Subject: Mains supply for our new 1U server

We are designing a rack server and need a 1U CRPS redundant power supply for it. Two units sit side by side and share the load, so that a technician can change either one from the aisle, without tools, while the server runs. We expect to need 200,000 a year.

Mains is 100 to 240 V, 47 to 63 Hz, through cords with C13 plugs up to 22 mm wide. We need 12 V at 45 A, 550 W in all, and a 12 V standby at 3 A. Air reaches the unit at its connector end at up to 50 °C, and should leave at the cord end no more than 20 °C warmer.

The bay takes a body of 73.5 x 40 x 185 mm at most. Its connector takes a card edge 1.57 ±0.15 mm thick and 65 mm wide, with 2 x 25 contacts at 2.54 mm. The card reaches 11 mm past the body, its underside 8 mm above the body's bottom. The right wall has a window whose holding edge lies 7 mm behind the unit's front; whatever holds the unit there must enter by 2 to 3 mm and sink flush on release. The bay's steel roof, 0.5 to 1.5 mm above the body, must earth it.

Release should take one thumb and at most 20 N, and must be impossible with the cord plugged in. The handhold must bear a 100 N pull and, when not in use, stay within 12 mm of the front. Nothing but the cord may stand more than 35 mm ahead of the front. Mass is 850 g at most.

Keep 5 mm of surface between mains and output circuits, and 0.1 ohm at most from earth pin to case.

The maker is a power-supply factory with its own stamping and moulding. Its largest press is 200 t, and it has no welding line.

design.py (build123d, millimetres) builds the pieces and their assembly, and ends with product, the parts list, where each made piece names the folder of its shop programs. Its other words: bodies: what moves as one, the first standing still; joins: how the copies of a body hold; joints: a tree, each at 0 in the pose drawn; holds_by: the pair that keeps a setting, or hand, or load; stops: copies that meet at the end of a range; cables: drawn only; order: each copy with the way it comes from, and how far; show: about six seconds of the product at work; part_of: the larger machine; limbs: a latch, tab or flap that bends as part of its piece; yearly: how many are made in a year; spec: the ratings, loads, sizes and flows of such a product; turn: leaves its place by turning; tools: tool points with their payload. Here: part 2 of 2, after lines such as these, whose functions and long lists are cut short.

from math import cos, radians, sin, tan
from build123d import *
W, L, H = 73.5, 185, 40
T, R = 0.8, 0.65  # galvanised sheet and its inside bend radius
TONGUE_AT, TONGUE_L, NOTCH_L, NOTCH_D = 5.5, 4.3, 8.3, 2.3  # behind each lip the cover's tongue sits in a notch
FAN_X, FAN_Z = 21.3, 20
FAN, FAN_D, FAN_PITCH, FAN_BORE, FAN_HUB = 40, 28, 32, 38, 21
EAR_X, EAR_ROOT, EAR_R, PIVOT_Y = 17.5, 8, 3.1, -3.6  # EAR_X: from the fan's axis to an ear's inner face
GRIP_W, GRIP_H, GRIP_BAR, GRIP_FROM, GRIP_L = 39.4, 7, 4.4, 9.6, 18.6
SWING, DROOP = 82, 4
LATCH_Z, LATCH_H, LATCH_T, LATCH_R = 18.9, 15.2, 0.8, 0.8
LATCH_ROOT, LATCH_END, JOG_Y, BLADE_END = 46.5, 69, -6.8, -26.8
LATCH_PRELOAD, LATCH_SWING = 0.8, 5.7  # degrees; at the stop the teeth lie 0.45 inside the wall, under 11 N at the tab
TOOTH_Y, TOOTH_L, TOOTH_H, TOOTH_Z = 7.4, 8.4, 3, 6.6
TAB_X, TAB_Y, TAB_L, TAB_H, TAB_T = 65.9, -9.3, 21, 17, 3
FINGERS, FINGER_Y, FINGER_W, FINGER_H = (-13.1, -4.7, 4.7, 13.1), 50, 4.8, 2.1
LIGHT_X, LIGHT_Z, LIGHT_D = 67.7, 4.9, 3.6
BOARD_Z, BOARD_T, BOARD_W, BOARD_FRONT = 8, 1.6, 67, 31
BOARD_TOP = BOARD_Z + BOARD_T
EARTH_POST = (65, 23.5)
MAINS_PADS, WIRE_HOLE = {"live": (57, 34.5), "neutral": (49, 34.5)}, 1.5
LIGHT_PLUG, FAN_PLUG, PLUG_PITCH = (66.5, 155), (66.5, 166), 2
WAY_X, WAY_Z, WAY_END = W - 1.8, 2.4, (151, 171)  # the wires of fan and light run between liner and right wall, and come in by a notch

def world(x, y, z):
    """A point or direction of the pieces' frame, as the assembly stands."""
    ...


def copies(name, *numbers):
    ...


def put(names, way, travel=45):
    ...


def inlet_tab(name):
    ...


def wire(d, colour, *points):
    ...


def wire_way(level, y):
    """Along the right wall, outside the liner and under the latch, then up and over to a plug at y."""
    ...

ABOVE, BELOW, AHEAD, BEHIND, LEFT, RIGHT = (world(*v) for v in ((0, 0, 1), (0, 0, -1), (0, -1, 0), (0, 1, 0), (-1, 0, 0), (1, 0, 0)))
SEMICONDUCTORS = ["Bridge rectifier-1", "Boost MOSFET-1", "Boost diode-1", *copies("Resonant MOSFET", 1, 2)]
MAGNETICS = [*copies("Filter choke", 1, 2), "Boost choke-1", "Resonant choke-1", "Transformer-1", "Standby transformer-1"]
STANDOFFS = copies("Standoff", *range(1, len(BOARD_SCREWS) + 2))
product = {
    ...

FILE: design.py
    "joins": [
        ["Thumb tab-1", "Latch spring-1", "overmould"], ["Handle grip-1", "Handle strap-1", "overmould"],
        ["Inlet-1", "Base-1", "snap"], ["Status light-1", "Base-1", "snap"],
        ["Label-1", "Cover-1", "glue"], ["Cover liner-1", "Cover-1", "glue"], ["Bulk capacitor-1", "Main board-1", "solder"],
        ["Card header-1", "Control card-1", "solder"], ["Bus plate-1", "Transformer-1", "solder"],
        *[[c, "Main board-1", "glue"] for c in ("Bulk capacitor-1", "Boost choke-1", "Transformer-1")],  # the silicone beads aren't drawn
        *[[c, "Base-1", "press"] for c in STANDOFFS],
        *[[c, "Heat sink-1", "press"] for c in copies("Sink pin", 1, 2)],
        *[[c, "Main board-1", "solder"] for c in [*SEMICONDUCTORS, *MAGNETICS, *copies("Sink pin", 1, 2), "Fuse-1", "Card header-1", "Bus plate-1"]],
    ],

    "joints": [
        {"name": "handle", "type": "hinge", "on": "case", "moves": "handle", "at": world(FAN_X, PIVOT_Y, FAN_Z), "axis": LEFT, "range": [DROOP - SWING, DROOP + SWING],
         "holds_by": ["Wave washer-1", "Handle strap-1"]},
        {"name": "fan", "type": "hinge", "on": "case", "moves": "rotor", "at": world(FAN_X, T, FAN_Z), "axis": BEHIND},
    ],
    "limbs": [{"name": "latch", "of": "Latch spring-1", "box": [[TAB_X - 3, BLADE_END - 1, -9], [W + 4, LATCH_ROOT, 9]],
               "at": world(W - T - LATCH_T / 2, LATCH_ROOT, LATCH_Z), "axis": BELOW, "range": [0, LATCH_SWING], "with": ["Thumb tab-1"]}],
    "stops": [{"joint": "latch", "at": LATCH_SWING, "between": ["latch", "Base-1"]}],
    # live and neutral are soldered with the board, then hooked on the inlet's tabs, soldered and sleeved;
    # the earth wire is green and yellow, and the plugs of fan and light aren't drawn
    "cables": [
        wire(2.2, "brown", inlet_tab("live"), ((MAINS_PADS["live"][0], 31, 16), (0, 1, 0)), ((*MAINS_PADS["live"], BOARD_TOP), (0, 0, -1))),
        wire(2.2, "blue", inlet_tab("neutral"), ((50, 33, 22), (0, 0.3, -1)), ((*MAINS_PADS["neutral"], BOARD_TOP), (0, 0, -1))),
        wire(2.2, "green", inlet_tab("earth"), ((46, 27, 17), (0, 0, -1)), ((EARTH_POST[0] - 8.5, EARTH_POST[1], BOARD_Z + 1.65), (1, 0, 0))),
        *[wire(1.2, colour, ((FAN_X + FAN / 2, FAN_D - 1, WAY_Z + 1.3 * k), (1, 0, 0)), ((WAY_X - 3, FAN_D - 1, WAY_Z + 1.3 * k), (1, 0, 0)),
               *wire_way(k, FAN_PLUG[1] + (1.5 - k) * PLUG_PITCH)) for k, colour in enumerate(("blue", "yellow", "red", "black"))],
        *[wire(1.2, colour, ((LIGHT_X, 7, LIGHT_Z + 1 - k), (0, 1, 0)), ((WAY_X - 1, 20, WAY_Z + 1.3 * (6 - k)), (0.2, 1, 0)),
               *wire_way(6 - k, LIGHT_PLUG[1] + (k - 1) * PLUG_PITCH)) for k, colour in enumerate(("green", "black", "orange"))],
    ],
    "order": [
        {"put": ["Base-1"]},
        put(STANDOFFS, BELOW, 12),
        put(copies("Wall rivet", 1, 2), LEFT, 8), put(copies("Wall rivet", 3, 4), RIGHT, 8),
        # grip and thumb tab are moulded in place, not pushed on
        {"group": "handle", "steps": [{"put": ["Handle strap-1"]}, put(["Handle grip-1"], AHEAD)]},
        put(["@handle"], AHEAD, 15),
        put(["Wave washer-1"], RIGHT, 6), put(["Pivot rivet-1"], RIGHT, 8),
        put(["Wave washer-2"], LEFT, 6), put(["Pivot rivet-2"], LEFT, 8),
        put(["Earth terminal-1"], ABOVE), put(["Toothed washer-1"], ABOVE), put(["Earth screw-1"], ABOVE),
        {"put": ["Fan frame-1", "Fan rotor-1"], "path": [[0, 0, 0.2], world(0.55, 0, 0), [0, 0, 45]]},
        put(copies("Fan screw", 1, 2, 3, 4), AHEAD, 12),
        put(["Status light-1"], AHEAD, 12),
        put(["Inlet-1"], AHEAD, 30),
        {"group": "latch", "steps": [{"put": ["Latch spring-1"]}, put(["Thumb tab-1"], AHEAD)]},
        {"put": ["@latch"], "path": [world(-4, 0, 0), world(0, -80, 0)]},
        put(copies("Wall rivet", 5, 6), RIGHT, 8),
        {"group": "sink", "steps": [{"put": ["Heat sink-1"]}, put(copies("Sink pin", 1, 2), BELOW, 10), put(SEMICONDUCTORS, LEFT, 15),
                                    put(copies("Device screw", 1, 2, 3, 4, 5), LEFT, 15)]},
        {"group": "card", "steps": [{"put": ["Control card-1"]}, put(["Card header-1"], RIGHT, 10)]},
        {"group": "board", "steps": [{"put": ["Main board-1"]}, put([*MAGNETICS, "Bulk capacitor-1", "Fuse-1"], ABOVE), put(["@sink"], ABOVE),
                                     put(["Bus plate-1"], ABOVE), put(["@card"], ABOVE)]},
        put(["Liner-1"], ABOVE),
        put(["@board"], ABOVE),
        put(copies("Board screw", 1, 2, 3, 4, 5), ABOVE),
        {"group": "cover", "steps": [{"put": ["Cover-1"]}, put(["Ground spring-1"], BELOW, 8), put(copies("Spring rivet", 1, 2), ABOVE, 5),
                                     put(["Cover liner-1"], BELOW, 35)]},
        # the cover is hooked under the lips, tilted, and swung shut
        {"put": ["@cover"], "turn": {"at": world(W, 0, H - NOTCH_D), "axis": BEHIND, "angle": 9}, "path": [world(-2, 0, 0.25), [0, 0, 35]]},
        put(["Cover screw-1"], ABOVE, 8), put(copies("Cover screw", 2, 3), LEFT, 8),
        put(["Label-1"], ABOVE, 8),
    ],
    "show": [{"light": True, "seconds": 0.5}, {"move": {"fan": 1440}, "seconds": 2, "steady": True},
             {"move": {"handle": SWING}, "seconds": 1}, {"move": {"handle": 0}, "seconds": 1},
             {"move": {"latch": LATCH_SWING}, "seconds": 0.8}, {"move": {"latch": 0}, "seconds": 0.7}],
    "part_of": "rack server",
    "spec": {
        "size": [226, W + TOOTH_H, H + FINGER_H], "watts": 550,
        "volts": 230, "live": {"Heat sink-1": 375},  # the input is 100 to 240 V
        "mates": [["Base-1", "CRPS"], ["Inlet-1", "C14"], ["Base-1", "fan 40 seat"]],
        "swap": {"pull": AHEAD, "grip": "Handle grip-1", "release": "latch", "tools": False},
        "air": {"in": BEHIND, "watts": 55, "rise": 15},
        "amps": {"Bus plate-1": 45},
        "loads": [{"on": "Handle grip-1", "newtons": 100, "way": AHEAD, "at": world(FAN_X, PIVOT_Y - GRIP_L + GRIP_BAR, FAN_Z)}],
    },
}
